Hello,

We are a start-up supplying search teams. We need a tracked, unmanned ground vehicle that can also take off vertically, so that it can cross a ditch or a river and drive on. The first two go straight to rescue crews, and we expect two a year after that. Crews will damage them, so worn running gear has to be mended with hand tools.

It travels in a van bay 1.6 m long, 1.0 m wide and 0.5 m high, and two people lift it: 30 kg at most, including our 2 kg sensor head. The head needs 20 W at 12 V, and we will make its base to suit your deck. We already own chargers for 44.4 V battery sets. Batteries must be changed in the field without tools.

On the ground we want 0.7 m/s, a 25 degree bank climbed and held with the power off, a 150 mm kerb crossed, and 120 mm clear under the body. In the air we want ten minutes with the sensor head on. If one lift motor stops, it must still come down under control. Expect showers, mud, dust and hard landings.

Someone on the ground must be able to cut all the drives from a distance, without relying on the flight computer, and lock the machine out by hand before touching it.

We aim for a works cost of 30,000 euros each. Our build partner is a general prototype shop with machining, welding, sheet work, plastics, printing and electronics, and regular suppliers for casting, forging, extrusion, moulding, coating and drive parts.

Flight permits are our job.

Regards,
Operations

---

## What the machine has to survive

My budget is 23 kg empty. Adding up the pieces gives about 24.9 kg, still to be weighed, so I size with 26.9 kg including the sensor head.

- **Bank:** 26.9 × 9.81 × sin 25° / 2 = 56 N per track.
- **Hard landing:** three times the weight on one track. Each track hangs on four tube ends, taken to share evenly: 3 × 264 / 4 = 198 N per end.
- **One lift motor out:** its neighbour must keep that corner lifting.

## Fitting rotors and tracks into one van bay

I use 22-inch propellers, 558 mm across.

| Layout | At the brief's limits | Result |
|---|---|---|
| Eight rotors in one plane, two rows of four | 3 × 558 = 1,674 mm between end axes, bay 1,600 | Too long |
| Four single rotors | Fits, but one failure leaves a corner without lift | Loses control |
| Coaxial pairs above low tracks | Fits, but no track passes over the blades, and low noses meet kerbs worse | Loses |
| Coaxial pairs inside the track loops | Blades turn between top and bottom runs | Chosen |

The rotor axes stand over the tracks' middles, 790 mm apart across and 590 mm along, which leaves 32 mm between neighbouring discs. Upper motors hang and lower ones stand, with 85 mm between blade planes.

A full side plate inside the loop would cross the discs. So each track runs round two separate C-shaped end frames, and its long runs are free.

## Four tubes carry everything

Cross tubes of 30 × 27 mm lie at heights of 180 and 345 mm. The landing load acts 363 mm from a lower inner clamp: 198 × 363 = 72 N m. Through a dowel hole the section modulus is about 825 mm³, so the nominal stress is 87 MPa. A hole can triple that to about 260 MPa. That uses up 6061-T6, so the tubes are 7075-T6.

At each end a forked 6 mm plate carries the motor on one face and the end frame's bracket on the other. Clamp caps are screwed to the plate. The saddles stop 1 mm short of it, so their nuts always squeeze the tube.

## A body that opens only from above

The body is one hollow moulding, 796 mm long with a 3 mm wall. Printed sections would put glued seams in a skin that must keep out showers. An injection tool cannot be paid for by two bodies a year. Rotational moulding in a thin shell mould serves the price.

Most of the equipment sits on two racks, 148 mm wide, that pass a 152 mm hatchway and slide to the ends. They hang on the tubes, with their floors 5 mm clear of the belly. The batteries stand in the middle on a keel plate, whose feet rest on the belly.

## Driving the track from its nose

| Drive | Why it wins or loses |
|---|---|
| Gearhead straight on the sprocket | The tight run can pull 80 + 203 = 283 N; a 28 mm gearhead's shaft takes about 150 N |
| Belt to a countershaft, chain to the sprocket | Track load stays off the gearhead's shaft; chosen |

The ratio is 5.2 × 50/16 × 27/15 = 29.25. The sprocket passes nine 31 mm links a turn, 279 mm, an effective radius of 44.4 mm.

- **Pull:** 3.78 N m rated gives 85 N and 9 N m peak gives 203 N, against 56 N for the bank plus about 20 N of track drag (estimate).
- **Speed:** 1,067 degrees a second gives 0.83 m/s.
- **Holding:** the 0.2 N m spring-applied brake gives 5.85 N m at the sprocket, or 132 N per track.
- **Gearhead shaft:** the belt pulls 18.85 mm from the gearhead's face. A bearing in an outrigger at 27.7 mm takes 18.85 / 27.7 = 68% of it. Glued on, it would have to be warmed off for every new belt, so an M3 screw in the shaft's end clamps it against a shim on the pulley. The shaft is 29 mm long and ends 0.7 mm inside the bearing, so the screw's washer presses on the bearing alone; 8 − 0.5 − 0.7 = 6.8 mm of thread hold.

The track turns most at the nose, so four or five teeth engage there. The raised nose also meets kerbs with a sloping run. At the rear, jack screws move the nose axle: 10 mm to slacken and 14 mm to tension and take up wear.

## Lift and energy

Each direct-drive motor gives about 6.5 kgf at peak (estimate). With a fifth lost in the pairs, 8 × 6.5 × 0.8 = 41.6 kgf, or 1.55 times the loaded weight.

Two 22.2 V, 28 Ah packs in series suit the 44.4 V chargers. Hover takes 90 to 110 A (estimate). Using 80% of the charge, 0.8 × 28 / 110 × 60 = 12 minutes.

## Materials and processes for two a year

| Pieces | Material | Process and what it asks |
|---|---|---|
| Body | PA6 | Rotational moulding; even wall, openings cut later |
| Hatches, cradle, braces, guards | ASA | Printing; no tool |
| Track links | ASA | Printed on end, so the pull runs along the layers |
| Inner frame | Phenolic laminate | Routed flat; tabs and slots, corner reliefs |
| Cross tubes | 7075-T6 | Sawn, milled, drilled |
| Motor plates, cheeks | 7075-T6 | Laser cut; small holes or seats finished after |
| Clamps, brackets, outriggers, holders | 6061-T6 | Milled |
| Axles | 7075-T6 | Turned, tapped at both ends |
| Wheels, sprockets, spools | Acetal | Turned; notches and teeth milled |
| Countershafts | Stainless 420 | Turned, then flat and pin hole milled |
| Power boards | FR4 | Four layers of heavy copper |

Motors, propellers, gearheads, belts, chains, bearings, latches, packs and control electronics are bought.

## Power, leads and the two stops

All ten motors at peak draw 8 × 35 + 2 × 5 = 290 A, through a 300 A fuse and contactor to two power boards. The lift motors' leads run inside the tubes and unplug under the end hatches. The track motors' leads run through the front upper tube to plugs outside.

A radio stop receiver and a twist-release button lie in series with the contactor's coil. Either one cuts every drive and drops the track brakes.

The sensor head takes the rear hatch's place, opposite the track drives. The rear board's 12 V supply gives 36 W. Radio, fan and autopilot with its sensors take about 10 W, leaving 26 W.

## Building and mending it

1. Equip the racks, lower them through the hatchway and slide them home.
2. Push the tubes through, fit the inner caps, then the keel and stringers.
3. Clamp on the lift units, upper ones first.
4. Build the end frames, chains and belts, then close and tension the tracks.
5. Strap in the packs, plug in and shut the hatches.

One link in each track has a slip pin and clip, so a track opens with hand tools. The battery hatch has toggle latches, and the packs have keyed plugs and hook-and-loop straps. Small drones can stand on the hatches when parked; they come off before a run or loading.

## Check against the brief

None of the changes asked for below is in the model that follows yet, and all of them hold up its release.

| Target | Verdict |
|---|---|
| Two a year, 30,000 euros | Not costed, which must be done before release; the shell mould, printing and flat cutting serve it |
| 1.6 × 1.0 × 0.5 m | Met: about 1,380 mm with tensioners fully out, 892 mm over motor guards, 423 mm; blades turned lengthwise, sensor head at most 120 mm above the deck |
| 30 kg loaded | To be weighed; 26.9 kg estimated |
| 2 kg head, 20 W at 12 V | Met: eight deck threads, about 26 W; the lead to the rear board comes with the head |
| 44.4 V batteries | Met: two 22.2 V packs in series; the charger needs a lead that joins them |
| Battery change without tools | Met: four toggle latches, two straps and two keyed plugs open by hand |
| 0.7 m/s | Met: 0.83 m/s at the motor's 48 V, so 0.83 × 44.4 / 48 = 0.77 m/s on the packs; to be tested with them nearly empty |
| Climb 25° | To be tested; soft ground may need more than rated torque for a short time |
| Hold 25° unpowered | Met by the brakes: 132 N against 56 N per track; grip on the ground to be tested |
| 150 mm kerb | To be tested |
| 120 mm under the body | Met: 146 mm under the vent guards |
| Ten minutes' flight | To be tested; 12 estimated at 26.9 kg. If guards and stronger motors bring it to 30 kg, hover takes 110 × (30 / 26.9)^1.5 = 130 A and leaves about 10, before the guards' lost lift, so the packs' size has to be worked out too |
| One lift motor out | To be tested; the motor left at that corner gives 6.5 kgf, an even share is 6.7, so other pairs must take more. Stronger lift motors must leave that corner a reserve for steering at up to 30 kg, where an even share is 7.5; their size, and their current through the 300 A fuse and the leads between the power boards, have to be worked out |
| Showers, mud, dust | To be tested; hatches have gaskets, belly vents have filters. Belts and chains run open, and covers for them have to be worked out |
| Hard landings | To be tested |
| Remote stop and lockout | Remote stop met in the circuit; radio range to be tested, and what cuts the drives if the contactor welds shut has to be worked out. Lockout missed: anyone can twist the button free, so a battery isolator that takes a padlock must be added |
| Mending with hand tools | Met for the belt: one screw in the gearhead's shaft and two in the outrigger free the bearing beyond it, which slips off with 5 − 4.98 = 0.02 mm of play. Missed so far for the drive chain: the countershaft must come out with the chain, and its bearings are press-fitted in both cheeks. Their 15.99 mm seats must become slip fits for the 16 mm bearings, and changing a chain has to be tried. Links need a punch and hammer |

These weak spots remain, and I accept only those that ask for no change:

- The empty mass is about 1.9 kg over my budget.
- The leg braces hang to 110 mm above the ground beside the tracks. Operations must say whether the 120 mm applies there too; if so, the braces must be raised.
- Turning blades are open and sweep 1,348 mm across. Each pair must get a guard that comes off for the van; its lost lift has to be worked out, and guards, stronger motors and all other additions must fit into the 30 − 26.9 = 3.1 kg left.
- A slack track can skip when braking in reverse, so its tension must be kept. The loosest track that still brakes on the bank has to be found by test, and a sag gauge cut to it goes with the machine.
- A failed power board stops four lift motors at one end, which is worse than the single failure asked for. One board must feed all the upper motors and the other all the lower ones, so that the turning forces of those left still cancel; these four give 4 × 6.5 = 26 kgf against up to 30 kg, so this too hangs on the stronger motors, and the supply leads that then run past the packs have to be worked out.
- The remote stop drops the machine if used in flight. Its transmitter therefore has a flight setting in which only a covered switch cuts the drives, and nobody may stand beneath; what a lost signal does then has to be worked out.

design.py (build123d, millimetres) builds the pieces and their assembly, and ends with product, the parts list, where each made piece names the folder of its shop programs. Its other words: bodies: what moves as one, the first standing still; joins: how the copies of a body hold; joints: a tree, each at 0 in the pose drawn; stops: copies that meet at the end of a range; couples: gears, screws, belts and cables; rolls: how it runs on the floor; cables: drawn only; order: each copy with the way it comes from, and how far; show: about six seconds of the product at work; along: threaded on before the wire is fixed; yearly: how many are made in a year; spec: the ratings, loads, sizes and flows of such a product; drives: what moves each axis; tools: tool points with their payload. Part 1 of 4:

FILE: design.py
"""Hybrid ground and air vehicle: a waisted fuselage on four cross tubes, eight lift rotors in coaxial pairs, and two link tracks that run round them."""
import cmath
import contextlib
import functools
import math

from build123d import *


# ---- Layout: x across, y along (the driven end is the front, at -y), z up from the floor
GAUGE = 395  # middle of the vehicle to the middle of a track, and to the rotor axes
STATION = 295  # middle of the vehicle to a pair of cross tubes
UPPER, LOWER = 345, 180  # heights of the cross tubes
TUBE_D, TUBE_WALL, TUBE_L, TUBE_CHAMFER = 30, 1.5, 708, 0.7
TUBE_SLOT, GROMMET_T = (34, 17), 1  # way in for the motor leads, and its rubber lining
BUNG_D, BUNG_T, BUNG_X = 27.6, 4, 340  # rubber discs shut the tubes' ends
PHASE_D, PHASE_PITCH, PHASE_UP, TRACK_LEAD_D, TRACK_LEAD_UP = 3.3, 3.4, 5, 5, 6  # the leads that pass it, and their height off the tube's axis
CLEAR = {2.5: 2.9, 3: 3.4, 4: 4.5}  # clearance holes, ISO 273 medium
PITCH = {2.5: 0.45, 3: 0.5, 4: 0.7}  # ISO metric coarse
SHEET = 3  # the laminate plates of the inner frame

# ---- Fuselage: rows of height, half width amidships, half width at the nose, reach of the nose, and how square it is in plan
HULL = [(153, 74, 70, 325, 0.62), (157, 86, 81, 336, 0.58), (166, 99, 93, 350, 0.53), (178, 105, 98, 361, 0.5), (192, 104, 96, 364, 0.5), (206, 98, 90, 360, 0.52),
        (222, 93, 86, 357, 0.54), (240, 91, 85, 356, 0.54), (258, 91, 85, 356, 0.54), (276, 91, 85, 357, 0.54), (292, 93, 86, 361, 0.54), (305, 99, 88, 374, 0.55),
        (317, 105, 89, 390, 0.56), (332, 108, 89, 398, 0.58), (346, 108, 88, 397, 0.63), (358, 104, 85, 390, 0.72), (366, 98, 81, 379, 0.82), (370, 91, 77, 367, 0.9)]
BELLY, DECK = HULL[0][0], HULL[-1][0]
HULL_STRAIGHT = 240  # the sides begin to turn in here
WALL = 3
SOCKET = [(50, 56, 24.6, 12), (95, 34, 23.4, 2), (125, 23.5, 21.2, 0), (152, 19.5, 19.5, 0)]  # x, half length, half height, and shift toward midships
SOCKET_END, SOCKET_BLEND, SOCKET_BORE = SOCKET[-1][0], 36, TUBE_D + 0.4
VENT, VENT_PITCH, VENTS, OUTLET_Y = (34, 4), 8, 5, 281  # slots in the belly
LOUVRE, LOUVRE_BOLT, LOUVRE_EAR, FILTER = (50, 50, 7), 20, 2, (42, 42, 3)  # a filter guard for 50 mm fans under each group of them
END_HATCH, END_HATCH_Y, END_OPENING = (136, 144), 287, (110, 118)
MID_HATCH, MID_OPENING = (178, 290), (152, 270)
HATCH_T, HATCH_RISE, HATCH_RIM, HATCH_R, LATCH_BOSS = 1.5, 5, 8, 7, 6.5
SKIRT_DEEP, SKIRT_END, SKIRT_T, SKIRT_PLAY = 22, 12, 3, 0.5  # locates the battery hatch, and keeps its long sides flat on the gasket
HATCH_SCREWS = [(i * (END_HATCH[0] / 2 - 4.5), j * (END_HATCH[1] / 2 - 4.5)) for i in (-1, 0, 1) for j in (-1, 0, 1) if i or j]
GASKET_W, GASKET_T, REBATE = 3, 2, 1.3  # soft foam, squeezed by a third at 20 kPa: 50 N under the battery hatch
LATCH_X, LATCH_Y, LATCH_REACH = 48, 136, 11.6  # lever pivots; pivot to hook
LATCH_HOLES, CATCH_HOLES, CATCH_SET = [(-6, 0), (-14, 0)], [(7, -4.25), (7, 4.25)], 1  # the catch is slotted, to set the draw
LATCH_PIVOT_Z, BAIL_Z, BAIL_D, BAIL_BACK, BAIL_HALF, BAIL_BOW, LATCH_T = 6, 6.4, 1.6, 4, 5.9, 2, 0.8
HOOK_Z, LATCH_DRAW = 1.8, 0.4  # the bail slants 21 degrees down to its hook and is stretched to about 100 N: the four press the hatch down with 140 N
PILOT, PILOT_DEEP, INSERT_HOLE = 1.7, 6.8, 3.5  # for 2.2 mm tapping screws and M2.5 heat-set inserts
LENS_D, LENS_HOLE, LENS_Z = 3, 5, 180  # the play round the lens takes the scatter of the moulded wall that the camera stands on
PORT_D, PORT_X, PORT_Z = 2.5, 14, 338  # two small holes in the brow
STOP_Z, STOP_FACE, STOP_SEAT, STOP_DEEP, STOP_HOLE = 255, 357, 36, 47, 22.5  # IEC 60947-5-1 panel hole in the tail
END_HOLES = [(-1, 0, LENS_Z, LENS_HOLE), (-1, -PORT_X, PORT_Z, PORT_D), (-1, PORT_X, PORT_Z, PORT_D), (1, 0, STOP_Z, STOP_HOLE)]  # end, x, z, diameter

# ---- Tube clamps and lift units
CLAMP_X = (310, 348)
CLAMP_W, CLAMP_R, CLAMP_L, CLAMP_BOLT, CLAMP_HEAD, CLAMP_SHOULDER = 8, 19, 48, 20, 8, 11
PLATE_T, PLATE_R, FORK_W, FORK_ROOT = 6, 33, TUBE_D + 0.4, 359
CLAMP_DRAW, NUT_SEAT = 1, 12  # the cap is screwed to the motor plate; the saddle stops short of the plate, so that its nuts always squeeze the tube
DOWEL_D, DOWEL_L, DOWEL_GRIP, DOWEL_HOLE = 3, 6, 2.98, 3.1  # a dowel in each cap's crown clocks it and keeps it on the tube
MOTOR_D, MOTOR_H, MOTOR_BASE, STATOR_D, MOTOR_PCD, MOTOR_RELIEF = 69, 32, 5, 60, 25, 12
PROP_HUB_D, PROP_HUB_H, PROP_PILOT, PROP_BOLT, PROP_PLATE_D, PROP_PLATE_T = 30, 10, 4, 9, 27, 2
BLADE = [(11, 19, 7, 2), (32, 26, 6, 11), (55, 42, 5.5, 19), (85, 57, 5, 17), (120, 57, 4.5, 13), (170, 48, 3.5, 9), (220, 36, 2.6, 7), (262, 25, 2, 6), (279, 14, 1.4, 5.5)]  # radius, chord, thickness, angle
PROP_ANGLE = {(-1, -1, UPPER): 44, (-1, 1, UPPER): 36, (1, -1, UPPER): 91, (1, 1, UPPER): 119,
              (-1, -1, LOWER): 88, (-1, 1, LOWER): 89, (1, -1, LOWER): 94, (1, 1, LOWER): 91}
BRACKET_L, BRACKET_H, BRACKET_BASE, BRACKET_EAR, BRACKET_BOLT, BRACKET_BOLT_Z = 40, 25, 4, 5, 14, 20
BRACE_W, BRACE_T, BRACE_EAR, BRACE_Z = 26, 12, 6, 118
BRACE_X = sum(CLAMP_X) / 2

# ---- Tracks
LINKS, LINK_PITCH, LINK_W = 97, 31, 50
KNUCKLE_R, KNUCKLE_W, KNUCKLE_GAP, PIN_D, LINK_T, TREAD_TOP = 4, 18, 0.3, 3, 3, 5.6
PIN_RUN, PIN_GRIP = 3.2, 2.97  # the pin turns in the middle knuckle and is pressed into the outer ones, where its knurl bites
PIN_PLAY = (PIN_RUN - PIN_D) / 2  # the running hole is set in by this, so that LINK_PITCH is the pitch under pull
PIN_MOUTH, PIN_SLIP, JOINING_LINK = 3.8, 3.1, 48  # lead-in; one link of each track has a slip pin with an E-clip, to open it there
CLIP_GROOVE, CLIP_W, CLIP_AT = 2.3, 0.6, LINK_W + 0.3  # DIN 6799
POCKET_W, POCKET_TOP = 11, 4.4  # two pockets in each link take the sprocket's teeth
CLEAT_TOP, CLEAT_ROOT, CLEAT_TIP = 12, 6, 3.5
RIM_W, WHEEL_W = 20, 34  # the smooth rim between the lugs; the whole wheel
LUG_W, LUG_DEPTH, LUG_ROOT, LUG_TIP, LUG_PLAY = 6, 9.5, 7.6, 2, 0.4
LUGS = (8.5, 22.5)  # along the link, from its first pin
NOTCH_DEPTH, NOTCH_R, NOTCH_FLANK = 7, 3, 20
NOSE_NOTCH_R = 3.8  # wider, because the lugs of three links lie in a nose wheel at once
SPROCKET_N, NOSE_N, ROAD_N = 9, 7, 9  # links in one turn; each link has two pockets and two pairs of lugs
ROAD_R = 43  # the rim that the links ride on
SPROCKET_R, NOSE_R = (round(LINK_PITCH / 2 / math.tan(math.pi / n) - KNUCKLE_R, 1) for n in (SPROCKET_N, NOSE_N))  # the links lie round these two as polygons
TOOTH_W, TOOTH_ROOT_R, TOOTH_FLANK_R, TOOTH_ANGLE, TOOTH_SWEEP = 10, 4.3, 8, 6, 45  # chain-wheel teeth that push on the line of the pins, steep enough to keep a slack track seated
TOOTH_TIP, TOOTH_PLAY = SPROCKET_R + KNUCKLE_R + POCKET_TOP, 0.05
ROLLER_R, HUB_D, RIM_CHAMFER, LEAD_IN = 22, 24, 1, 0.4
ROAD_HOLES, ROAD_HOLE_D, ROAD_HOLE_PCD = 6, 18, 47  # lightening
BEARING_BORE, BEARING_D, BEARING_W = 8, 16, 5  # 688
BEARING_SEAT, CHEEK_SEAT = 15.92, 15.99  # press fits in acetal and in aluminium
JOURNAL, PULLEY_SEAT = 8.005, 7.98  # k5 under the inner rings; a slip fit under the pulley
COLLAR_BORE, COLLAR_W = 8.1, 1.9  # between inner ring and cheek, with 0.1 of end play
AXLE_D, WHEEL_BORE, SPACER_D, END_THREAD, END_DRILL = 10, 14, 8, 10, 12

# ---- End frames, as (distance from the middle of the vehicle, height)
CHEEK_GAP, CHEEK_T = 38, 2
ROAD = (325, CLEAT_TOP + KNUCKLE_R + ROAD_R)
NOSE, SPROCKET, TOP = (636, 262), (633, 272), (355, 384)  # the sprocket is the front nose wheel, where the track turns most: four teeth or five are in mesh
SLOPE, CORNER = {-1: (505, 133), 1: (514, 122)}, {-1: (530, 374), 1: (522, 372)}  # front and rear
SPACERS = [(STATION, BRACE_Z), (420, 92), (470, 384)]
CHEEK_LOWER = [(335, 36), (304, 40), (274, 135), (274, 176), (316, 176), (320, 146), (356, 90)]
CHEEK_UPPER = [(470, 368), (378, 372), (338, 364), (322, 349), (274, 349), (274, 377), (322, 402), (360, 403)]
CHEEK_FRONT = ([(516, 117)] + CHEEK_LOWER + [(489, 151), (528, 168), (582, 204), (607, 226), (597, 298), (588, 326), (556, 328), (522, 357)]
               + CHEEK_UPPER + [(538, 393), (627, 348), (665, 288), (665, 252)])
CHEEK_REAR = [(526, 109)] + CHEEK_LOWER + [(498, 140), (540, 166), (597, 217), (597, 301), (583, 319), (536, 346)] + CHEEK_UPPER + [(530, 391), (655, 270), (655, 254)]
CHEEK_R = 6
SLACKEN, TAKE_UP = 10, 14  # travel of the rear nose axle from where a new track is just taut; together more than one link of track
HOLDER_BACK, HOLDER_FRONT, HOLDER_T, HOLDER_EDGE = 10, 7, 10, 6.5
TONGUE_AT, TONGUE_L, TONGUE_W, TONGUE_H, TONGUE_PLAY = 2.5, 13, 8, CHEEK_T + 0.15, 0.2
JACK_UP, JACK_OUT, JACK_L, PEG_Y, PEG_D = 7, 6.5, 40, 604, 8

# ---- Track drive: a planetary gearhead with a spring-applied brake, a 3MGT belt to a countershaft, and a chain between the cheeks from there to the sprocket
CHAIN_PITCH, CHAIN_BUSH, CHAIN_PIN, CHAIN_INSIDE, CHAIN_W, CHAIN_H, CHAIN_PLATE = 6.35, 3.3, 2.3, 3.1, 7.9, 6, 0.75  # ISO 606 04C-1
CHAIN_LINKS, CHAIN_WHEEL_N, CHAIN_PINION_N, CHAIN_CENTRES, CHAIN_SLANT, CHAIN_AT = 42, 27, 15, 65.6, 70, 14  # the last is inboard of the track's middle
CHAIN_R = {n: CHAIN_PITCH / 2 / math.sin(math.pi / n) for n in (CHAIN_WHEEL_N, CHAIN_PINION_N)}
CHAIN_TOOTH_W, CHAIN_TOOTH_H, CHAIN_GAP = 2.8, 1.5, (1.72, 8, 24, 22)  # ISO 606 tooth gap: root and flank radius, the flank's angle and sweep
CHAIN_SLACKEN, CHAIN_TAKE_UP, WASHER = 0.5, 1.5, (4.3, 9, 0.8)  # the sprocket's axle slides in slots to set the chain, and is clamped through ISO 7089 washers
CHAIN_HUB_D, CHAIN_HUB_L, CHAIN_HUB_BORE, SHIM = 20, 15, 8.02, (BEARING_BORE, 14, 0.5)  # the pinion's hub, and a DIN 988 ring beside it
CHAIN_FACE, CHAIN_BACK = CHAIN_AT + CHAIN_TOOTH_W / 2, CHAIN_AT - CHAIN_TOOTH_W / 2
SPROCKET_BOSS_D, SPROCKET_PCD, SPROCKET_SCREWS, SLIP_FIT = 46, 35, 3, 0.1  # screws and as many spring pins hold the chain wheel on the sprocket's boss
COUNTERSHAFT = (SPROCKET[0] - CHAIN_CENTRES * math.cos(math.radians(CHAIN_SLANT)), SPROCKET[1] + CHAIN_CENTRES * math.sin(math.radians(CHAIN_SLANT)))
SPOOL_R, SPOOL_GROOVE, SPOOL_WAIST_D, SPOOL_HUB_D, SPOOL_PIN_AT = 26, 12, 28, 16, 3.5  # carries the track's lugs over the chain
SPOOL_END, SPOOL_FLOOR = CHAIN_FACE + SHIM[2], CHAIN_FACE - CHAIN_HUB_L
BELT_PITCH, BELT_W, BELT_BACK, BELT_LAND, PINION_N, PULLEY_N, BELT_CENTRES = 3, 9, 0.8, 0.38, 16, 50, 45
PINION_R, PULLEY_R = (n * BELT_PITCH / 2 / math.pi for n in (PINION_N, PULLEY_N))
DRIVE_SLANT = 21  # the gear motor lies deep enough between the cheeks for the track's lugs to pass over it
BELT_SET = 1  # the gear motor slides this far in slots to tension the belt
DRIVE = (COUNTERSHAFT[0] - BELT_CENTRES * math.cos(math.radians(DRIVE_SLANT)), COUNTERSHAFT[1] + BELT_CENTRES * math.sin(math.radians(DRIVE_SLANT)))
GEAR_RATIO, GEAR_D, GEAR_PILOT, GEAR_PILOT_L, GEAR_PCD, GEAR_SHAFT, GEAR_SHAFT_L = 5.2, 28, 14, 4, 22, 5, 29
BELL_D, BELL_H, BELL_AT = 40, 15, CHEEK_GAP + CHEEK_T + 7
STATOR_FOOT, STATOR_LEAD_SLANT = 6, 8  # the lead enters the foot between the cheek and the turning bell, under the guard's leg
BRAKE_AT, BRAKE_L, BRAKE_BORE = 20, 17, 10  # on the motor's shaft, behind the gearhead
PULLEY_GAP, PULLEY_HUB, PULLEY_FLANGE, PULLEY_FACE, FLAT, FLAT_L = 3.5, 7, 1.2, 10.3, 0.5, 6
PINION_BOSS, PULLEY_BOSS = (12, GEAR_SHAFT, 3), (17, BEARING_BORE, 4)  # hub, bore, and the size of its two set screws
SET_SCREWS = (0, 90)  # the first bears on the flat
SET_SCREW_AT = CHEEK_GAP / 2 + CHEEK_T + PULLEY_GAP + PULLEY_HUB / 2
FLANGE_D, FLANGE_T, SPRING_PIN_L = 18, 1.1, 28  # the countershaft runs in two F688 bearings
TIP_BEARING_D, TIP_BEARING_W, TIP_FLANGE_D, TIP_FLANGE_T, TIP_SEAT, TIP_JOURNAL = 13, 4, 15, 1, 12.99, 4.98  # an F695 bearing carries the gearhead's shaft beyond its pulley
TIP_SHIM, TIP_WASHER, TIP_THREAD = (GEAR_SHAFT, 7, 0.5), (3.2, 7, 0.5), 8  # a screw in the shaft's end clamps the inner ring between these two
OUTRIGGER_SLANT, OUTRIGGER_AT, OUTRIGGER_LEG, OUTRIGGER_BOLT, OUTRIGGER_H = -45, 16, (9, 22), 6.5, 25.4  # its leg stands behind the pulley and under the belt
OUTRIGGER_EYE_R, OUTRIGGER_EYE_T, OUTRIGGER_NOTCH_R, OUTRIGGER_HEAD, OUTRIGGER_PLATE_D, OUTRIGGER_PLATE_T = 9, 3.7, 3.2, (6, 3), 31, 3
PLUG_D, PLUG_L, PLUG_Y, PLUG_OFF, PLUG_UP, CLIP_T = 11, 80, 338, 8.5, 14, 1.5  # the track motor's in-line plug and its clip
LEAD_CLIP_DOWN, LEAD_CLIP_OFF, LEAD_CLIP_W, LEAD_CLIP_TAB = 12, 4, 9, 1  # a second clip, on the outer cheek's top spacer, keeps the lead up off the propeller
SHAFT_IN, SHAFT_OUT = 43, 23  # the countershaft's ends, from the middle of the track
GUARD_BOLT, GUARD_H, GUARD_W, GUARD_T = 27, 30, 14, 4
INSERT_M3_HOLE, INSERT_M3_DEEP = 4, 7  # for M3 heat-set inserts

# ---- Inner frame and equipment
TOE_DROP = 16  # from a tube's axis down to its floor or shelf: the racks hang on the tubes, 5 mm clear of the moulded belly
FLOOR_TOP, TOP_FACE = LOWER - TOE_DROP, UPPER - TOE_DROP
FLOOR_Z, TOP_Z = FLOOR_TOP - SHEET, TOP_FACE - SHEET  # undersides of the floors and the shelves
FRAME_W, FLOOR_START, KEEL_END, RACK_END = 148, 102, 120, 270  # each end of the frame is a rack that passes the battery hatchway
RACK_SLIDE = 197  # from under the hatchway to its place
FLOOR_EDGE = [(FRAME_W / 2, FLOOR_START), (FRAME_W / 2, 180), (60, RACK_END)]
TOP_EDGE = [(56, 139), (56, KEEL_END + 1), (FRAME_W / 2, KEEL_END + 1), (FRAME_W / 2, RACK_END)]
STRINGER = [(92, 134), (58, 134), (58, 118), (72, 118)]
SEAT_X, SEAT_GAP, KEY_HOLE = {LOWER: 32, UPPER: 46}, 1, 9
BATTERY_WALL, ESC_WALL, BAY_Y, BULKHEAD_W = 170, 250, 196, 144
TOE_L, TOE_T, TOE_BOLT = 39, 5.5, 33  # a tube seat's toe, from the tube's axis toward midships
KEEL_BOLT, STRINGER_BOLT = (60, 115), (66, 128)
NUT_HOLE, NUT_SHANK, NUT_D, NUT_H = 4.2, 4.28, 5.6, 1.5  # M3 broaching nuts under floors, shelves and keel
PAD_AT, PAD_D, PAD_H, PAD_STUD = (58, 88), 12, 3, 10  # rubber feet are screwed down from the keel until they set the batteries' weight on the belly
TAB_X, TAB_W, TAB_PLAY = 42, 24, 0.2
PHASE_X, PHASE_Y, PHASE_BOX, PHASE_NOSE, PHASE_HOLE = {UPPER: 8, LOWER: 26}, 237, 14, (11, 7), 10  # the lift motors' sockets, on the shelves under the end hatches
PACK, PACK_X, PACK_LOOP = (66, 215, 122), 34, (20, 76, 24)
PACK_PLUG, PACK_PLUG_Y, PACK_SOCKET_H = (30, 16, 14), -86, 8
CRADLE_BASE, CRADLE_WALL, CRADLE_H, STRAP_Y, STRAP_W, STRAP_T, STRAP_WAY = 4, 2.5, 24, 55, 25, 2, 2.5
CRADLE_Z = FLOOR_TOP + SHEET
PACK_TOP = CRADLE_Z + CRADLE_BASE + PACK[2]
ESC, ESC_X, ESC_Z, ESC_HOLES = (36, 60, 16), 26, {LOWER: 206, UPPER: 272}, [(0, -22), (0, 22)]
BOARD, BOARD_Z, BOARD_HOLES_AT, STANDOFF_H = (124, 100, 1.6), 217, (56, 44), 12
# The power board faces the battery bay. Its terminals, as seen from there: right of centre, and above it
STUD, LIFT_OUT, TRACK_OUT, SIGNAL_X = (14, 38), {UPPER: (38, 20), LOWER: (38, 4)}, (38, -10), 54
LINK_PLUG, AUX_PLUGS = (0, -44), {"unit": (-38, -44), "return": (-22, -44), "payload": (22, -44), "fan": (38, -44)}
STUD_PINS, STUD_PIN_PITCH, STUD_PIN_HOLE = 5, 2.54, 1.5  # a 250 A press-fit terminal has five rows of five pins
FAN, FAN_BOLT, FAN_BORE, FAN_COLLAR = (40, 40, 10), 16, 38, (50, 50, 6)
TRAY, TRAY_Y, DAMPER_AT, DAMPER_D, DAMPER_H = (74, 74), 176, 30, 14, 12
DAMPER_WALL, DAMPER_BORE, DAMPER_NECK, DAMPER_HEAD = 0.8, 3.5, 6, (9, 2)  # hollow balls, soft enough to keep the rotors' shaking from the autopilot
# Bought boxes: size, place on their plate, and their tapped M3 holes. These five stand over the power boards and face the battery bay too
TRACK_ESC = ((30, 50, 12), [(-50, 297), (50, 297)], [(0, -18), (0, 18)])
REMOTE_STOP = ((30, 50, 14), TRACK_ESC[1][:1], TRACK_ESC[2])
CONTACTOR = ((36, 56, 44), [(-10, 297)], [(0, -23), (0, 23)])
FUSE = ((60, 22, 44), [(41, 306)], [(-22, 0), (22, 0)])
COIL_FUSE = ((30, 12, 14), [(41, 286)], [(-10, 0), (10, 0)])
CONTACTOR_STUD, FUSE_STUD, STUD_H = 9, 16, 6
RANGER_Y, RANGER_WINDOW, CAMERA_Y = 315, (20, 9), 316.5
RANGER = ((40, 16, 14), [(0, RANGER_Y)], [(-16, 0), (16, 0)])
CAMERA = ((30, 12, 32), [(0, -CAMERA_Y)], [(-10, 0), (10, 0)])
COMPUTER = ((90, 63, 28), [(0, -TRAY_Y)], [(-40, -26), (40, -26), (-40, 26), (40, 26)])
GNSS = ((34, 44, 14), [(56, TRAY_Y)], [(0, -16), (0, 16)])
RADIO = ((34, 56, 14), [(-56, TRAY_Y)], [(0, -22), (0, 22)])
AUTOPILOT = ((45, 58, 17), [(0, 0)], [(0, -22), (0, 22)])
PILOT_SOCKETS = {"rear board": (-15, -1), "front board": (-5, -1), "computer": (5, -1), "compass": (15, -1), "radio": (-14, 1), "rangefinder": (0, 1), "receiver": (14, 1)}
COMPUTER_SOCKETS = {"camera": (0, -1), "payload": (30, 1), "video": (-30, 1), "autopilot": (0, 1), "supply": (30, -1)}
RADIO_SOCKETS = {"video": (0, -1), "supply": (-8, 1), "autopilot": (8, 1)}
COMPASS, COMPASS_AT = (24, 14, 8), (24, -357)  # under the deck in the brow, far from the battery's leads
TAPPED_DEEP, GEAR_TAPPED = 6, 8

# ---- The two small drones that stand on the hatches
QUAD_AT, QUAD_HEADING, QUAD_MOTOR, QUAD_ARMS_Z = (-2, 33), -49, (42, 52), 14
DUCTED_AT, DUCTED_HEADING, DUCT_AT = (17, 326), 170, 25

UP = (Align.CENTER, Align.CENTER, Align.MIN)
DOWN = (Align.CENTER, Align.CENTER, Align.MAX)
BOTH = (-1, 1)


def mirrored(x, y):
    return [(i * x, j * y) for i in BOTH for j in BOTH]


def holes_of(*boxes):
    return [(x + u, y + v) for _, places, holes in boxes for x, y in places for u, v in holes]


def on_circle(d, count, start=0):
    return [(d / 2 * math.cos(math.radians(start + 360 * k / count)), d / 2 * math.sin(math.radians(start + 360 * k / count))) for k in range(count)]


# ---------------------------------------------------------------- The run of a track
def half_loop(wheels):
    """Pins from the middle of the bottom run round one end frame: the links lie on the tangent to the next rim, and seat on the pitch circle of the sprocket or nose wheel."""
    pins, heading, k = [(0, CLEAT_TOP)], 0, 0

    def turn_to(wheel):
        (y, z), r = wheel
        dy, dz = y - pins[-1][0], z - pins[-1][1]
        far, seated = math.hypot(dy, dz), r in (SPROCKET_R, NOSE_R)
        radius = math.hypot(r + KNUCKLE_R, LINK_PITCH / 2 * seated)
        aside = math.asin(min(radius / far, 1))
        if seated and far < math.hypot(radius, LINK_PITCH):
            aside = math.acos((far ** 2 + LINK_PITCH ** 2 - radius ** 2) / (2 * far * LINK_PITCH))
        return math.remainder(math.atan2(dz, dy) - aside - heading, math.tau)

    while k < len(wheels) - 1 or pins[-1][0] > TOP[0]:
        if k < len(wheels) - 1 and turn_to(wheels[k + 1]) < turn_to(wheels[k]):
            k += 1
        heading += turn_to(wheels[k])
        pins.append((pins[-1][0] + LINK_PITCH * math.cos(heading), pins[-1][1] + LINK_PITCH * math.sin(heading)))
    return pins


def taut_track():
    """The place of the rear nose axle at which LINKS links just close, and their pins."""
    below = {end: [(ROAD, ROAD_R), (SLOPE[end], ROLLER_R)] for end in BOTH}
    above = {end: [(CORNER[end], ROLLER_R), (TOP, ROLLER_R)] for end in BOTH}
    front = [(-y, z) for y, z in half_loop(below[-1] + [(SPROCKET, SPROCKET_R), (COUNTERSHAFT, SPOOL_R)] + above[-1])]
    slack, tight = NOSE[0] - LINK_PITCH, NOSE[0] + LINK_PITCH
    for _ in range(30):
        nose = ((slack + tight) / 2, NOSE[1])
        rear = half_loop(below[1] + [(nose, NOSE_R)] + above[1])
        free = LINKS + 2 - len(front) - len(rear)
        slack, tight = (slack, nose[0]) if math.dist(front[-1], rear[-1]) > free * LINK_PITCH else (nose[0], tight)
    top_run = [tuple(a + (b - a) * k / free for a, b in zip(front[-1], rear[-1])) for k in range(1, free)]
    return nose, front + top_run + rear[::-1]


REAR_NOSE, TRACK_PINS = taut_track()
SPROCKET_TURN = math.degrees(math.atan2(min(TRACK_PINS)[1] - SPROCKET[1], min(TRACK_PINS)[0] + SPROCKET[0]))  # toward the foremost knuckle


def chain_pin(n):
    """A pin of the drive chain, counted from under the track's foremost knuckle; the chain wheel is at the origin and the pinion on +x."""
    lean = math.degrees(math.asin((CHAIN_R[CHAIN_WHEEL_N] - CHAIN_R[CHAIN_PINION_N]) / CHAIN_CENTRES))
    angle, run = 90 - lean, CHAIN_CENTRES * math.cos(math.radians(lean)) / CHAIN_PITCH
    pitches = (n + (SPROCKET_TURN - CHAIN_SLANT - angle) % 360 * CHAIN_WHEEL_N / 360) % CHAIN_LINKS
    for centre, teeth, wrap in ((0, CHAIN_WHEEL_N, 180 + 2 * lean), (CHAIN_CENTRES, CHAIN_PINION_N, 180 - 2 * lean)):
        seated = min(pitches, teeth * wrap / 360)
        angle, pitches = angle + seated * 360 / teeth, pitches - seated
        if pitches < run:
            return Vector(centre, 0) + Vector(CHAIN_R[teeth], pitches * CHAIN_PITCH).rotate(Axis.Z, angle)
        pitches -= run


CHAIN_PINS = [chain_pin(n) for n in range(CHAIN_LINKS)]


# ---------------------------------------------------------------- Fuselage
def waterline(z, half, tip, nose, square):
    """Half of the fuselage's plan at one height: straight sides that sweep round the nose."""
    side = [(half, HULL_STRAIGHT * k / 3, z) for k in range(4)] + [(tip, HULL_STRAIGHT + square * (nose - HULL_STRAIGHT), z), (square * tip, nose, z)]
    poles = side + [(0, nose, z)] + [(-x, y, z) for x, y, _ in side[::-1]]
    spans = len(poles) - 3
    return Face(Wire([Edge.make_bspline(poles, [0] * 3 + list(range(spans + 1)) + [spans] * 3, 3), Edge.make_line(poles[-1], poles[0])]))


def hull_rows(inset):
    """The rows of the fuselage, each moved in square to the skin."""
    rows = [(BELLY + inset, *(size - inset / 4 for size in HULL[0][1:4]), HULL[0][4])]
    for below, row, above in zip(HULL, HULL[1:], HULL[2:]):
        leans = [math.atan2(above[k] - below[k], above[0] - below[0]) for k in (1, 2, 3)]
        rise = inset * math.sin(leans[0])
        rows.append((row[0] + rise, *(size - inset / math.cos(lean) + rise * math.tan(lean) for size, lean in zip(row[1:4], leans)), row[4]))
    return rows + [(DECK - inset, *(size - inset / 4 for size in HULL[-1][1:4]), HULL[-1][4])]


def hull_form(inset=0):
    """The fuselage's outside as one solid, or with an inset the room within it: one quarter, mirrored twice."""
    with BuildPart() as sockets:
        for z, seam in ((UPPER, -1), (LOWER, 1)):
            for x, long, high, shift in SOCKET:
                with BuildSketch(Plane((x - inset * (x == SOCKET_END), STATION - shift, z), x_dir=(0, 0, seam), z_dir=(1, 0, 0))):
                    Ellipse(high - inset, long - inset)
            loft()
    with BuildPart() as form:
        loft([waterline(*row) for row in hull_rows(inset)])
        add(sockets.part)
        fillet(form.edges(Select.NEW), SOCKET_BLEND + inset)
        split(bisect_by=Plane.YZ)
        mirror(about=Plane.YZ)
        mirror(about=Plane.XZ)
        with Locations(Plane((0, STOP_FACE - inset, STOP_Z), z_dir=(0, 1, 0))):  # flat seat for the stop button
            Cone(STOP_SEAT - inset / 4, STOP_SEAT / 2 - inset / 4, 10, align=DOWN)
    return form.part


def opening_outline(size, grow=0):
    with BuildSketch() as outline:
        RectangleRounded(size[0] + 2 * grow, size[1] + 2 * grow, HATCH_R + grow)
    return outline.sketch


HATCHWAYS = [(-END_HATCH_Y, END_OPENING), (0, MID_OPENING), (END_HATCH_Y, END_OPENING)]
VENTS_Y = [end * y for end in BOTH for y in (BAY_Y, OUTLET_Y)]
VENT_SLOTS = [((k - (VENTS - 1) / 2) * VENT_PITCH, y) for y in VENTS_Y for k in range(VENTS)]
LOUVRES, LOUVRE_HOLES = [Pos(0, y, BELLY) * Rot(180, 0, 0) for y in VENTS_Y], [(side * LOUVRE_BOLT, side * LOUVRE_BOLT) for side in BOTH]
LOUVRE_SCREWS = [louvre * Pos(hole) for louvre in LOUVRES for hole in LOUVRE_HOLES]
CATCHES = [Pos(x, y, DECK) * Rot(0, 0, math.copysign(90, y)) for x, y in mirrored(LATCH_X, LATCH_Y + LATCH_REACH)]
CATCH_SCREWS = [catch * Pos(hole) for catch in CATCHES for hole in CATCH_HOLES]
INSERTS = [Pos(x, end * END_HATCH_Y + y, DECK) for end in BOTH for x, y in HATCH_SCREWS] + CATCH_SCREWS


def make_fuselage():
    skin, room, through = hull_form(), hull_form(WALL), WALL + 1
    with BuildPart() as shell:
        add(skin)
        add(room, mode=Mode.SUBTRACT)
        for y, size in HATCHWAYS:  # each with a rebate for its gasket
            extrude(Pos(0, y, DECK) * opening_outline(size), -through, mode=Mode.SUBTRACT)
            extrude(Pos(0, y, DECK) * opening_outline(size, GASKET_W + 1), -REBATE, mode=Mode.SUBTRACT)
        with Locations(*[(0, end * STATION, z) for end in BOTH for z in (UPPER, LOWER)]):
            Cylinder(SOCKET_BORE / 2, TUBE_L, rotation=(0, 90, 0), mode=Mode.SUBTRACT)
        with Locations(*INSERTS, *LOUVRE_SCREWS):
            Hole(INSERT_HOLE / 2, through)
        with BuildSketch(Plane.XY.offset(BELLY)):  # air in under the fans and out under the tubes; the rangefinder's window, its screws and the camera's
            with Locations(*VENT_SLOTS):
                SlotOverall(*VENT, rotation=90)
            with Locations((0, RANGER_Y)):
                SlotOverall(*RANGER_WINDOW)
            with Locations(*holes_of(CAMERA, RANGER)):
                Circle(CLEAR[3] / 2)
        extrude(amount=through, mode=Mode.SUBTRACT)
        for end, x, z, d in END_HOLES:
            with Locations(Plane((x, end * STATION, z), z_dir=(0, end, 0))):
                Cylinder(d / 2, 120, align=UP, mode=Mode.SUBTRACT)
    return shell.part


def hatch_blank(size, recesses=(), room=None):
    """A flat rim round a raised panel of the same thickness, hollow only within room; the panel dips to the rim's level in the recesses."""
    with BuildPart() as hatch:
        with BuildSketch():
            RectangleRounded(*size, HATCH_R)
        extrude(amount=HATCH_T)
        for z, inset, mode in ((HATCH_T, 0, Mode.ADD), (0, HATCH_T, Mode.SUBTRACT)):
            with BuildPart(mode=mode) as panel:
                with BuildSketch(Plane.XY.offset(z)):
                    RectangleRounded(size[0] - 2 * (HATCH_RIM + inset), size[1] - 2 * (HATCH_RIM + inset), HATCH_R + 2 - inset)
                extrude(amount=HATCH_RISE, taper=35)
                fillet(panel.edges().group_by(Axis.Z)[-1], 4 - inset)
                for x, y in recesses:
                    with BuildSketch(Plane((x, y, z))):
                        RectangleRounded(20 + 2 * inset, 66 + 2 * inset, 4 + inset)
                    extrude(amount=HATCH_RISE + 1, taper=-35, mode=Mode.SUBTRACT)
                if room and inset:
                    extrude(room, HATCH_RISE + 1, mode=Mode.INTERSECT)
    return hatch.part


def make_end_hatch():
    blank = hatch_blank(END_HATCH, room=opening_outline(END_OPENING, -1))  # flat and solid over the whole gasket
    with BuildPart() as hatch:
        add(blank)
        with Locations(*HATCH_SCREWS):
            Hole(CLEAR[2.5] / 2)
    return hatch.part


LATCHES = [Pos(x, y, HATCH_T) * Rot(0, 0, math.copysign(90, y)) for x, y in mirrored(LATCH_X, LATCH_Y)]


def make_battery_hatch():
    skirt, room = (opening_outline(MID_OPENING, -SKIRT_PLAY - inset) for inset in (0, SKIRT_T))
    blank = hatch_blank(MID_HATCH, mirrored(LATCH_X, LATCH_Y), room)
    with BuildPart() as hatch:
        add(blank)
        extrude(skirt, -SKIRT_DEEP)
        extrude(room, -SKIRT_DEEP, mode=Mode.SUBTRACT)
        with Locations((0, 0, -SKIRT_END)):  # the leads pass under its ends
            Box(MID_OPENING[0] - 2 * HATCH_R, MID_HATCH[1], SKIRT_DEEP, align=DOWN, mode=Mode.SUBTRACT)
        with Locations(*LATCHES):
            with Locations((-10.5, 0, -HATCH_T)):
                Box(16, 10, LATCH_BOSS, align=DOWN)  # bosses with blind pilots for the latches
            with Locations(*LATCH_HOLES):
                Hole(PILOT / 2, PILOT_DEEP)
    return hatch.part


def gasket(size):
    with BuildPart() as foam:
        extrude(opening_outline(size, GASKET_W + 0.5), GASKET_T)
        extrude(opening_outline(size, 0.5), GASKET_T, mode=Mode.SUBTRACT)
    return foam.part


def make_end_gasket():
    return gasket(END_OPENING)


def make_battery_gasket():
    return gasket(MID_OPENING)


# ---------------------------------------------------------------- Tubes, clamps and lift units
DOWELS_X = [side * x for side in BOTH for x in (*SEAT_X.values(), *CLAMP_X)]


def make_cross_tube():
    """Along x, with its slot toward +z and its dowel holes toward +y."""
    with BuildPart() as tube:
        with BuildSketch(Plane.ZY):
            Circle(TUBE_D / 2)
            Circle(TUBE_D / 2 - TUBE_WALL, mode=Mode.SUBTRACT)
        extrude(amount=TUBE_L / 2, both=True)
        chamfer(tube.edges().filter_by(GeomType.CIRCLE).group_by(SortBy.RADIUS)[-1], TUBE_CHAMFER)
        with Locations(*[Plane((x, TUBE_D / 2, 0), z_dir=(0, 1, 0)) for x in DOWELS_X]):
            Hole(DOWEL_HOLE / 2, 2 * TUBE_WALL)
        with BuildSketch():
            SlotOverall(*TUBE_SLOT)
        extrude(amount=TUBE_D, mode=Mode.SUBTRACT)
    return tube.part


def make_slot_grommet():
    """Lines the slot of a cross tube, with a lip outside."""
    with BuildPart() as grommet:
        for bore, grow in ((TUBE_D / 2, 3 * GROMMET_T), (TUBE_D / 2 - TUBE_WALL - GROMMET_T / 2, 0)):
            with BuildPart():
                with BuildSketch(Plane.YZ):
                    Circle(TUBE_D / 2 + GROMMET_T)
                    Circle(bore, mode=Mode.SUBTRACT)
                extrude(amount=TUBE_SLOT[0], both=True)
                with BuildSketch():
                    SlotOverall(*(size + grow for size in TUBE_SLOT))
                extrude(amount=TUBE_D, mode=Mode.INTERSECT)
        with BuildSketch():
            SlotOverall(*(size - 2 * GROMMET_T for size in TUBE_SLOT))
        extrude(amount=TUBE_D, mode=Mode.SUBTRACT)
    return grommet.part


def bung(twin):
    """Shuts a tube's end round the three phase wires, and the twin kind round a track motor's lead too."""
    with BuildPart() as disc:
        with BuildSketch():
            Circle(BUNG_D / 2)
            with Locations((PHASE_UP, 0)):
                SlotCenterToCenter(2 * PHASE_PITCH, PHASE_D, rotation=90, mode=Mode.SUBTRACT)
            if twin:
                with Locations((-TRACK_LEAD_UP, 0)):
                    Circle(TRACK_LEAD_D / 2, mode=Mode.SUBTRACT)
        extrude(amount=BUNG_T)
    return disc.part


def make_tube_bung():
    return bung(twin=False)


def make_twin_bung():
    return bung(twin=True)


def clamp_bolts(height):
    return [Plane((side * CLAMP_BOLT, height, 0), z_dir=(0, 1, 0)) for side in BOTH]


def make_clamp_cap():
    """Half a ring about z, on the +y side, with a shoulder at each end; its feet stand on the motor plate."""
    lean = math.atan2(CLAMP_SHOULDER, CLAMP_L / 2) + math.acos(CLAMP_R / math.hypot(CLAMP_SHOULDER, CLAMP_L / 2))
    x, y = CLAMP_R * math.cos(lean), CLAMP_R * math.sin(lean)
    with BuildPart() as cap:
        with BuildSketch() as outline:
            with BuildLine():
                Polyline((x, y), (CLAMP_L / 2, CLAMP_SHOULDER), (CLAMP_L / 2, PLATE_T / 2), (-CLAMP_L / 2, PLATE_T / 2), (-CLAMP_L / 2, CLAMP_SHOULDER), (-x, y))
                ThreePointArc((-x, y), (0, CLAMP_R), (x, y))
            make_face()
            fillet(outline.vertices().group_by(Axis.Y)[1], 3)
            Circle(TUBE_D / 2, mode=Mode.SUBTRACT)
        extrude(amount=CLAMP_W / 2, both=True)
        with Locations(*clamp_bolts(CLAMP_R)):
            CounterBoreHole(CLEAR[3] / 2, 3, CLAMP_R - CLAMP_HEAD)
        with Locations(Plane.XZ):
            Hole(DOWEL_GRIP / 2)
    return cap.part


def make_clamp_saddle():
    """The other half of the ring, with a flat seat for a nut at each end."""
    foot = PLATE_T / 2 + CLAMP_DRAW
    with BuildPart() as saddle:
        with BuildSketch() as outline:
            Circle(CLAMP_R)
            Rectangle(CLAMP_L, 2 * NUT_SEAT)
            with Locations((0, foot)):
                Rectangle(CLAMP_L, CLAMP_R, align=(Align.CENTER, Align.MIN), mode=Mode.INTERSECT)
            fillet(outline.vertices().group_by(Axis.Y)[-1].sort_by(Axis.X)[1:-1], 3.1)
            Circle(TUBE_D / 2, mode=Mode.SUBTRACT)
        extrude(amount=CLAMP_W / 2, both=True)
        with Locations(*clamp_bolts(CLAMP_R)):
            Hole(CLEAR[3] / 2)
    return saddle.part


def make_motor_plate():
    """The motor's axis is z; the fork points to -x and takes the tube between its tines."""
    reach = GAUGE - CLAMP_X[0] + CLAMP_W / 2 + 1
    with BuildPart() as plate:
        with BuildSketch() as outline:
            Circle(PLATE_R)
            Rectangle(reach, CLAMP_L + 2, align=(Align.MAX, Align.CENTER))
            with Locations((FORK_ROOT - GAUGE, 0)):
                RectangleRounded(reach, FORK_W, 5, align=(Align.MAX, Align.CENTER), mode=Mode.SUBTRACT)
            fillet(outline.vertices().group_by(Axis.X)[0], 2)
            fillet(outline.vertices().filter_by(lambda v: -PLATE_R < v.X < 0), 10)
        extrude(amount=PLATE_T / 2, both=True)
        Hole(MOTOR_RELIEF / 2)
        with Locations(*on_circle(MOTOR_PCD, 4, 45)):
            Hole(CLEAR[4] / 2)
        with Locations(*[(x - GAUGE, side * CLAMP_BOLT) for x in (*CLAMP_X, BRACE_X) for side in BOTH]):
            Hole(3 / 2)  # M3 for the caps and the leg brace
    return plate.part


def make_cheek_bracket():
    with BuildPart() as bracket:
        Box(CHEEK_GAP, BRACKET_L, BRACKET_H, align=UP)
        with Locations((0, 0, BRACKET_BASE)):
            Box(CHEEK_GAP - 2 * BRACKET_EAR, BRACKET_L, BRACKET_H, align=UP, mode=Mode.SUBTRACT)
        Hole(MOTOR_RELIEF / 2)
        with Locations(*on_circle(MOTOR_PCD, 4, 45)):
            Hole(CLEAR[4] / 2)
        with Locations(*[Plane((0, side * BRACKET_BOLT, BRACKET_BOLT_Z), z_dir=(1, 0, 0)) for side in BOTH]):
            Hole(4 / 2)  # M4 through both ears
    return bracket.part


def make_leg_brace():
    """Saddles the lower tube (the x axis) between its clamps, and props the inner cheek's leg."""
    foot, drop = GAUGE - CHEEK_GAP / 2 - CHEEK_T - BRACE_X, LOWER - BRACE_Z
    with BuildPart() as brace:
        Cylinder(CLAMP_R, BRACE_W, rotation=(0, 90, 0))
        with Locations((0, 0, -PLATE_T / 2)):
            Box(BRACE_W, CLAMP_L + 2, BRACE_EAR, align=DOWN)
        split(bisect_by=Plane.XY.offset(-PLATE_T / 2), keep=Keep.BOTTOM)
        with BuildSketch(Plane.XZ):
            Polygon((-BRACE_W / 2, -TUBE_D / 2), (-BRACE_W / 2, -CLAMP_R - 3), (foot - 12, -drop - 8), (foot, -drop - 8), (foot, -drop + 12), (BRACE_W / 2, -CLAMP_R - 2), (BRACE_W / 2, -TUBE_D / 2), align=None)
        extrude(amount=BRACE_T / 2, both=True)
        Cylinder(FORK_W / 2, 2 * BRACE_W, rotation=(0, 90, 0), mode=Mode.SUBTRACT)
        with Locations(*[Plane((0, side * CLAMP_BOLT, -CLAMP_R), z_dir=(0, 0, -1)) for side in BOTH]):
            CounterBoreHole(CLEAR[3] / 2, 3.2, CLAMP_R - PLATE_T / 2 - BRACE_EAR)
        with Locations(Plane((0, 0, -drop), z_dir=(-1, 0, 0))):
            CounterBoreHole(CLEAR[4] / 2, 4.2, foot - BRACE_EAR)
    return brace.part


def make_propeller_plate():
    with BuildPart() as plate:
        Cylinder(PROP_PLATE_D / 2, PROP_PLATE_T, align=UP)
        with Locations(*on_circle(2 * PROP_BOLT, 2)):
            Hole(CLEAR[3] / 2)
    return plate.part


# ---------------------------------------------------------------- End frames, wheels and tracks
BRACKET_HOLES = [(STATION + side * BRACKET_BOLT, z + way * (PLATE_T / 2 + BRACKET_BOLT_Z)) for z, way in ((LOWER, -1), (UPPER, 1)) for side in BOTH]
GEAR_HOLES = [(DRIVE[0] + y, DRIVE[1] + z) for y, z in on_circle(GEAR_PCD, 4, 45 - OUTRIGGER_SLANT)]
GUARD_HOLES = [(DRIVE[0] + y, DRIVE[1] + z) for y, z in on_circle(2 * GUARD_BOLT, 2, -DRIVE_SLANT)]
PEG = (PEG_Y, NOSE[1] + JACK_UP)


def cheek(end, corners):
    """A C-shaped side plate of an end frame, open toward the propellers."""
    with BuildPart() as plate:
        with BuildSketch() as outline:
            Polygon(*corners[::-1], align=None)
            fillet(outline.vertices(), CHEEK_R)
        extrude(amount=CHEEK_T / 2, both=True)
        with Locations(ROAD, SLOPE[end], CORNER[end], TOP, *SPACERS, *BRACKET_HOLES):
            Hole(CLEAR[4] / 2)
    return plate.part


def front_cheek(slots, holes=()):
    """slots and holes: (diameter, places); the slots point between the gearhead's screws, nearly along the belt."""
    blank = cheek(-1, CHEEK_FRONT)
    with BuildPart() as plate:
        add(blank)
        for d, spots in ((CHEEK_SEAT, [COUNTERSHAFT]), *holes):
            with Locations(*spots):
                Hole(d / 2)
        with BuildSketch():
            for d, spots in slots:
                with Locations(*spots):
                    SlotCenterToCenter(BELT_SET, d, rotation=90 - OUTRIGGER_SLANT)
            with Locations(Pos(SPROCKET) * Rot(0, 0, -CHAIN_SLANT) * Pos((CHAIN_TAKE_UP - CHAIN_SLACKEN) / 2, 0)):  # for the sprocket's axle, along the chain
                SlotCenterToCenter(CHAIN_TAKE_UP + CHAIN_SLACKEN, CLEAR[4])
        extrude(amount=CHEEK_T, both=True, mode=Mode.SUBTRACT)
    return plate.part


def make_front_inner_cheek():
    return front_cheek([(GEAR_PILOT + 0.2, [DRIVE]), (CLEAR[3], GEAR_HOLES)])


def make_front_outer_cheek():
    return front_cheek([(GEAR_D + 0.4, [DRIVE])], [(CLEAR[3], GUARD_HOLES)])


def make_rear_cheek():
    blank = cheek(1, CHEEK_REAR)
    with BuildPart() as plate:
        add(blank)
        with BuildSketch():  # tension slot
            with Locations((round(REAR_NOSE[0]) - TONGUE_AT + (TAKE_UP - SLACKEN) / 2, NOSE[1])):
                SlotOverall(TONGUE_L + TAKE_UP + SLACKEN + 1, TONGUE_W + TONGUE_PLAY)
        extrude(amount=CHEEK_T, both=True, mode=Mode.SUBTRACT)
        with Locations(PEG, (PEG_Y, NOSE[1] - JACK_UP)):  # the peg's place on either face
            Hole(CLEAR[3] / 2)
    return plate.part

def notch_outline(rim, radius):
    """One notch for the links' lugs, on the x axis: a round root and flanks that open past the rim."""
    with BuildSketch() as notch:
        root, spread = rim - NOTCH_DEPTH + radius, math.radians(NOTCH_FLANK)
        heel = (root - radius * math.sin(spread), radius * math.cos(spread))
        toe = (rim + NOTCH_DEPTH, heel[1] + (rim + NOTCH_DEPTH - heel[0]) * math.tan(spread))
        with BuildLine():
            Polyline((heel[0], -heel[1]), (toe[0], -toe[1]), toe, heel)
            ThreePointArc(heel, (rim - NOTCH_DEPTH, 0), (heel[0], -heel[1]))
        make_face()
    return notch.sketch


def notched_wheel(rim, links, radius=NOTCH_R):
    notch = notch_outline(rim, radius)
    with BuildPart() as wheel:
        Cylinder(rim, WHEEL_W)
        for side in BOTH:
            with BuildSketch(Plane.XY.offset(side * RIM_W / 2)):
                with PolarLocations(0, 2 * links):
                    add(notch)
            extrude(amount=side * WHEEL_W, mode=Mode.SUBTRACT)
    return wheel.part


def idler(blank):
    """Bores a wheel for its axle and two 688 bearings."""
    with BuildPart() as wheel:
        add(blank)
        with Locations(*[Plane((0, 0, side * WHEEL_W / 2), z_dir=(0, 0, side)) for side in BOTH]):
            CounterBoreHole(WHEEL_BORE / 2, BEARING_SEAT / 2, BEARING_W)
        chamfer([e for e in wheel.edges().filter_by(GeomType.CIRCLE) if abs(e.radius - BEARING_SEAT / 2) < 0.01 and abs(e.center().Z) > WHEEL_W / 2 - 1], LEAD_IN)
    return wheel.part


def make_road_wheel():
    blank = idler(notched_wheel(ROAD_R, ROAD_N))
    with BuildPart() as wheel:
        add(blank)
        with PolarLocations(ROAD_HOLE_PCD / 2, ROAD_HOLES):
            Hole(ROAD_HOLE_D / 2)
    return wheel.part


def make_nose_wheel():
    return idler(notched_wheel(NOSE_R, NOSE_N, NOSE_NOTCH_R))


def make_guide_roller():
    with BuildPart() as roller:
        Cylinder(ROLLER_R, RIM_W)
        chamfer(roller.edges().filter_by(GeomType.CIRCLE), RIM_CHAMFER)
        Cylinder(HUB_D / 2, WHEEL_W)
    return idler(roller.part)


def tooth_gap(seat, root_r, flank_r, angle, sweep, inset=0):
    """Half of a tooth gap about (seat, 0), or a path inset from it: where the root's arc meets the flank's, the flank's centre, and its end beyond the tip."""
    across = Vector(0, 1).rotate(Axis.Z, angle)
    centre = Vector(seat, 0) + across * (root_r + flank_r)
    return centre - across * (flank_r + inset), centre, centre - across.rotate(Axis.Z, sweep) * (flank_r + inset)


def gap_outline(seat, root_r, flank_r, angle, sweep):
    heel, _, toe = tooth_gap(seat, root_r, flank_r, angle, sweep)
    with BuildSketch() as gap:
        with BuildLine():
            RadiusArc(heel, toe, -flank_r)
            Line(toe, (toe.length + root_r, 0))
            mirror(about=Plane.XZ)
            ThreePointArc(heel, (seat - root_r, 0), (heel.X, -heel.Y))
        make_face()
    return gap.sketch


SPROCKET_STEPS = [(2 * TOOTH_TIP, TOOTH_W), (SPROCKET_BOSS_D, 2 * CHAIN_BACK), (HUB_D, WHEEL_W)]
# By the angle of the first: wide gaps for the knuckles at the polygon's corners, and deeper ones for the bars amid its sides; each flank leans TOOTH_ANGLE off square to its link
SPROCKET_GAPS = {180 / SPROCKET_N - lean: ((SPROCKET_R + KNUCKLE_R) / math.cos(math.radians(lean)) - KNUCKLE_R - TOOTH_PLAY + TOOTH_ROOT_R, TOOTH_ROOT_R, TOOTH_FLANK_R, TOOTH_ANGLE + lean, TOOTH_SWEEP)
                 for lean in (180 / SPROCKET_N, 0)}
CHAIN_WHEEL_SCREWS, CHAIN_WHEEL_PINS = (on_circle(SPROCKET_PCD, SPROCKET_SCREWS, start) for start in (0, 180 / SPROCKET_SCREWS))


def make_drive_sprocket():
    """One row of teeth, two for each link, between two bosses; the chain wheel lies on the upper one."""
    gaps = {start: gap_outline(*gap) for start, gap in SPROCKET_GAPS.items()}
    with BuildPart() as sprocket:
        for d, wide in SPROCKET_STEPS:
            Cylinder(d / 2, wide)
        chamfer(sprocket.edges().filter_by(GeomType.CIRCLE).group_by(SortBy.RADIUS)[-1], RIM_CHAMFER)
        chamfer(sprocket.edges().group_by(Axis.Z)[0] + sprocket.edges().group_by(Axis.Z)[-1], LEAD_IN)
        with BuildSketch():
            for start, gap in gaps.items():
                with PolarLocations(0, SPROCKET_N, start):
                    add(gap)
        extrude(amount=TOOTH_W, both=True, mode=Mode.SUBTRACT)
        with Locations(*[(x, y, CHAIN_BACK) for x, y in CHAIN_WHEEL_SCREWS]):
            Hole(INSERT_M3_HOLE / 2, INSERT_M3_DEEP)
        with Locations(*CHAIN_WHEEL_PINS):
            Hole(PIN_D / 2)  # spring pins
    return idler(sprocket.part)


def make_spool_roller():
    """Its two rims bear the links' rails and straddle the sprocket's teeth; the chain pinion's hub enters from +z."""
    with BuildPart() as spool:
        Cylinder(SPOOL_R, KNUCKLE_W)
        chamfer(spool.edges().filter_by(GeomType.CIRCLE), LEAD_IN)
        Cylinder(SPOOL_R, SPOOL_GROOVE, mode=Mode.SUBTRACT)
        Cylinder(SPOOL_WAIST_D / 2, SPOOL_GROOVE)
        Cylinder(SPOOL_HUB_D / 2, SPOOL_END, align=DOWN)
        for z, way, d, deep in ((KNUCKLE_W / 2, 1, CHAIN_HUB_D + SLIP_FIT, KNUCKLE_W / 2 - SPOOL_FLOOR), (-SPOOL_END, -1, BEARING_BORE + SLIP_FIT, None)):
            with Locations(Plane((0, 0, z), z_dir=(0, 0, way))):
                CounterSinkHole(d / 2, d / 2 + LEAD_IN, deep, 90)
        with Locations(Plane((0, 0, SPOOL_PIN_AT), z_dir=(1, 0, 0))):
            Hole(PIN_D / 2)  # spring pin
    return spool.part


def make_sprocket_shaft():
    """The countershaft, along z from the middle of the track; the pulley's end, with its flat, is +z."""
    with BuildPart() as shaft:
        with Locations((0, 0, -SHAFT_OUT)):
            Cylinder(PULLEY_SEAT / 2, SHAFT_OUT + SHAFT_IN, align=UP)
        Cylinder(JOURNAL / 2, 2 * SHAFT_OUT)
        chamfer(shaft.edges().group_by(Axis.Z)[0] + shaft.edges().group_by(Axis.Z)[-1], LEAD_IN)
        with Locations((BEARING_BORE / 2 - FLAT, 0, SET_SCREW_AT)):
            Box(2, BEARING_BORE, FLAT_L, align=(Align.MIN, Align.CENTER, Align.CENTER), mode=Mode.SUBTRACT)
        with Locations(Plane((0, 0, SPOOL_PIN_AT), z_dir=(1, 0, 0))):
            Hole(PIN_D / 2)
    return shaft.part


def tie_rod(blank):
    """Chamfers the ends of an axle or spacer, and taps them M4."""
    with BuildPart() as rod:
        add(blank)
        chamfer(rod.edges().group_by(Axis.Z)[0] + rod.edges().group_by(Axis.Z)[-1], LEAD_IN)
        with Locations(*[Plane((0, 0, side * CHEEK_GAP / 2), z_dir=(0, 0, side)) for side in BOTH]):
            Hole(4 / 2, END_THREAD)
            Hole((4 - PITCH[4]) / 2, END_DRILL)
    return rod.part


def make_axle():
    with BuildPart() as axle:
        Cylinder(JOURNAL / 2, CHEEK_GAP)
        Cylinder(AXLE_D / 2, WHEEL_W - 2 * BEARING_W)  # its shoulders stop the inner rings
    return tie_rod(axle.part)


def make_axle_collar():
    """Leads a wheel's side load from the inner ring into the cheek."""
    return ring(COLLAR_BORE, AXLE_D, COLLAR_W)


def make_frame_spacer():
    with BuildPart() as spacer:
        Cylinder(SPACER_D / 2, CHEEK_GAP)
    return tie_rod(spacer.part)


def make_tension_holder():
    """Lies on a rear cheek (z = 0) round the axle's screw; its tongue runs in the slot and seats on the axle's end."""
    with BuildPart() as holder:
        with BuildSketch():
            with Locations(((HOLDER_FRONT - HOLDER_BACK) / 2, JACK_UP / 2)):
                RectangleRounded(HOLDER_FRONT + HOLDER_BACK, JACK_UP + 2 * HOLDER_EDGE, 2)
        extrude(amount=HOLDER_T)
        with BuildSketch():
            with Locations((-TONGUE_AT, 0)):
                SlotOverall(TONGUE_L, TONGUE_W)
        extrude(amount=-TONGUE_H)
        Hole(CLEAR[4] / 2)
        with Locations(Plane((0, JACK_UP, JACK_OUT), z_dir=(1, 0, 0))):
            Hole(4 / 2)  # M4 for the jack screw
    return holder.part


def make_stop_peg():
    with BuildPart() as peg:
        Cylinder(PEG_D / 2, HOLDER_T, align=UP)
        chamfer(peg.edges().filter_by(GeomType.CIRCLE), LEAD_IN)
        Hole(3 / 2)  # M3
    return peg.part


def make_motor_guard():
    """A bridge over the track motor's bell, standing on z = 0."""
    with BuildPart() as guard:
        with BuildSketch(Plane.XZ) as arch:
            Rectangle(2 * (GUARD_BOLT + GUARD_T), GUARD_H, align=(Align.CENTER, Align.MIN))
            chamfer(arch.vertices().group_by(Axis.Y)[-1], 9)
            RectangleRounded(2 * (GUARD_BOLT - GUARD_T), 2 * (GUARD_H - GUARD_T), 4, mode=Mode.SUBTRACT)
        extrude(amount=GUARD_W / 2, both=True)
        with Locations(*on_circle(2 * GUARD_BOLT, 2)):
            Hole(INSERT_M3_HOLE / 2, INSERT_M3_DEEP)
    return guard.part


OUTRIGGER_HOLES = [(OUTRIGGER_AT, side * OUTRIGGER_BOLT) for side in BOTH]


def make_outrigger_plate():
    """Lies on the inner cheek round the gearhead's pilot and under its four screws, so that the outrigger slides with the gear motor."""
    with BuildPart() as plate:
        with BuildSketch() as outline:
            Circle(OUTRIGGER_PLATE_D / 2)
            Rectangle(OUTRIGGER_AT + OUTRIGGER_LEG[0] / 2, OUTRIGGER_LEG[1], align=(Align.MIN, Align.CENTER))
            fillet(outline.vertices(), 2)
        extrude(amount=OUTRIGGER_PLATE_T)
        Hole((GEAR_PILOT + 0.2) / 2)
        with Locations(*on_circle(GEAR_PCD, 4, 45)):
            Hole(CLEAR[3] / 2)
        with Locations(*OUTRIGGER_HOLES):
            Hole(3 / 2)  # M3
    return plate.part


def make_outrigger():
    """An eye for the bearing lies on z = 0, and a leg rises to the plate; a key reaches the gearhead's screws through the notches between them."""
    face = OUTRIGGER_AT - OUTRIGGER_LEG[0] / 2
    turn = math.degrees(math.acos((face - OUTRIGGER_NOTCH_R) / (OUTRIGGER_EYE_R + OUTRIGGER_NOTCH_R)))
    neck, notch = (Vector(r, 0).rotate(Axis.Z, turn) for r in (OUTRIGGER_EYE_R, OUTRIGGER_EYE_R + OUTRIGGER_NOTCH_R))
    with BuildPart() as outrigger:
        with BuildSketch():
            with BuildLine():
                RadiusArc(neck, (face, notch.Y), -OUTRIGGER_NOTCH_R)
                Line((face, notch.Y), (OUTRIGGER_AT, 0))
                mirror(about=Plane.XZ)
                ThreePointArc(neck, (-OUTRIGGER_EYE_R, 0), (neck.X, -neck.Y))
            make_face()
        extrude(amount=OUTRIGGER_EYE_T)
        with BuildSketch():
            with Locations((OUTRIGGER_AT, 0)):
                RectangleRounded(*OUTRIGGER_LEG, 1.5)
        extrude(amount=OUTRIGGER_H)
        with Locations((0, 0, OUTRIGGER_EYE_T)):
            CounterSinkHole(TIP_SEAT / 2, TIP_SEAT / 2 + LEAD_IN, counter_sink_angle=90)
        with Locations(*[Plane(hole, z_dir=(0, 0, -1)) for hole in OUTRIGGER_HOLES]):
            CounterBoreHole(CLEAR[3] / 2, OUTRIGGER_HEAD[0] / 2, OUTRIGGER_HEAD[1])
    return outrigger.part
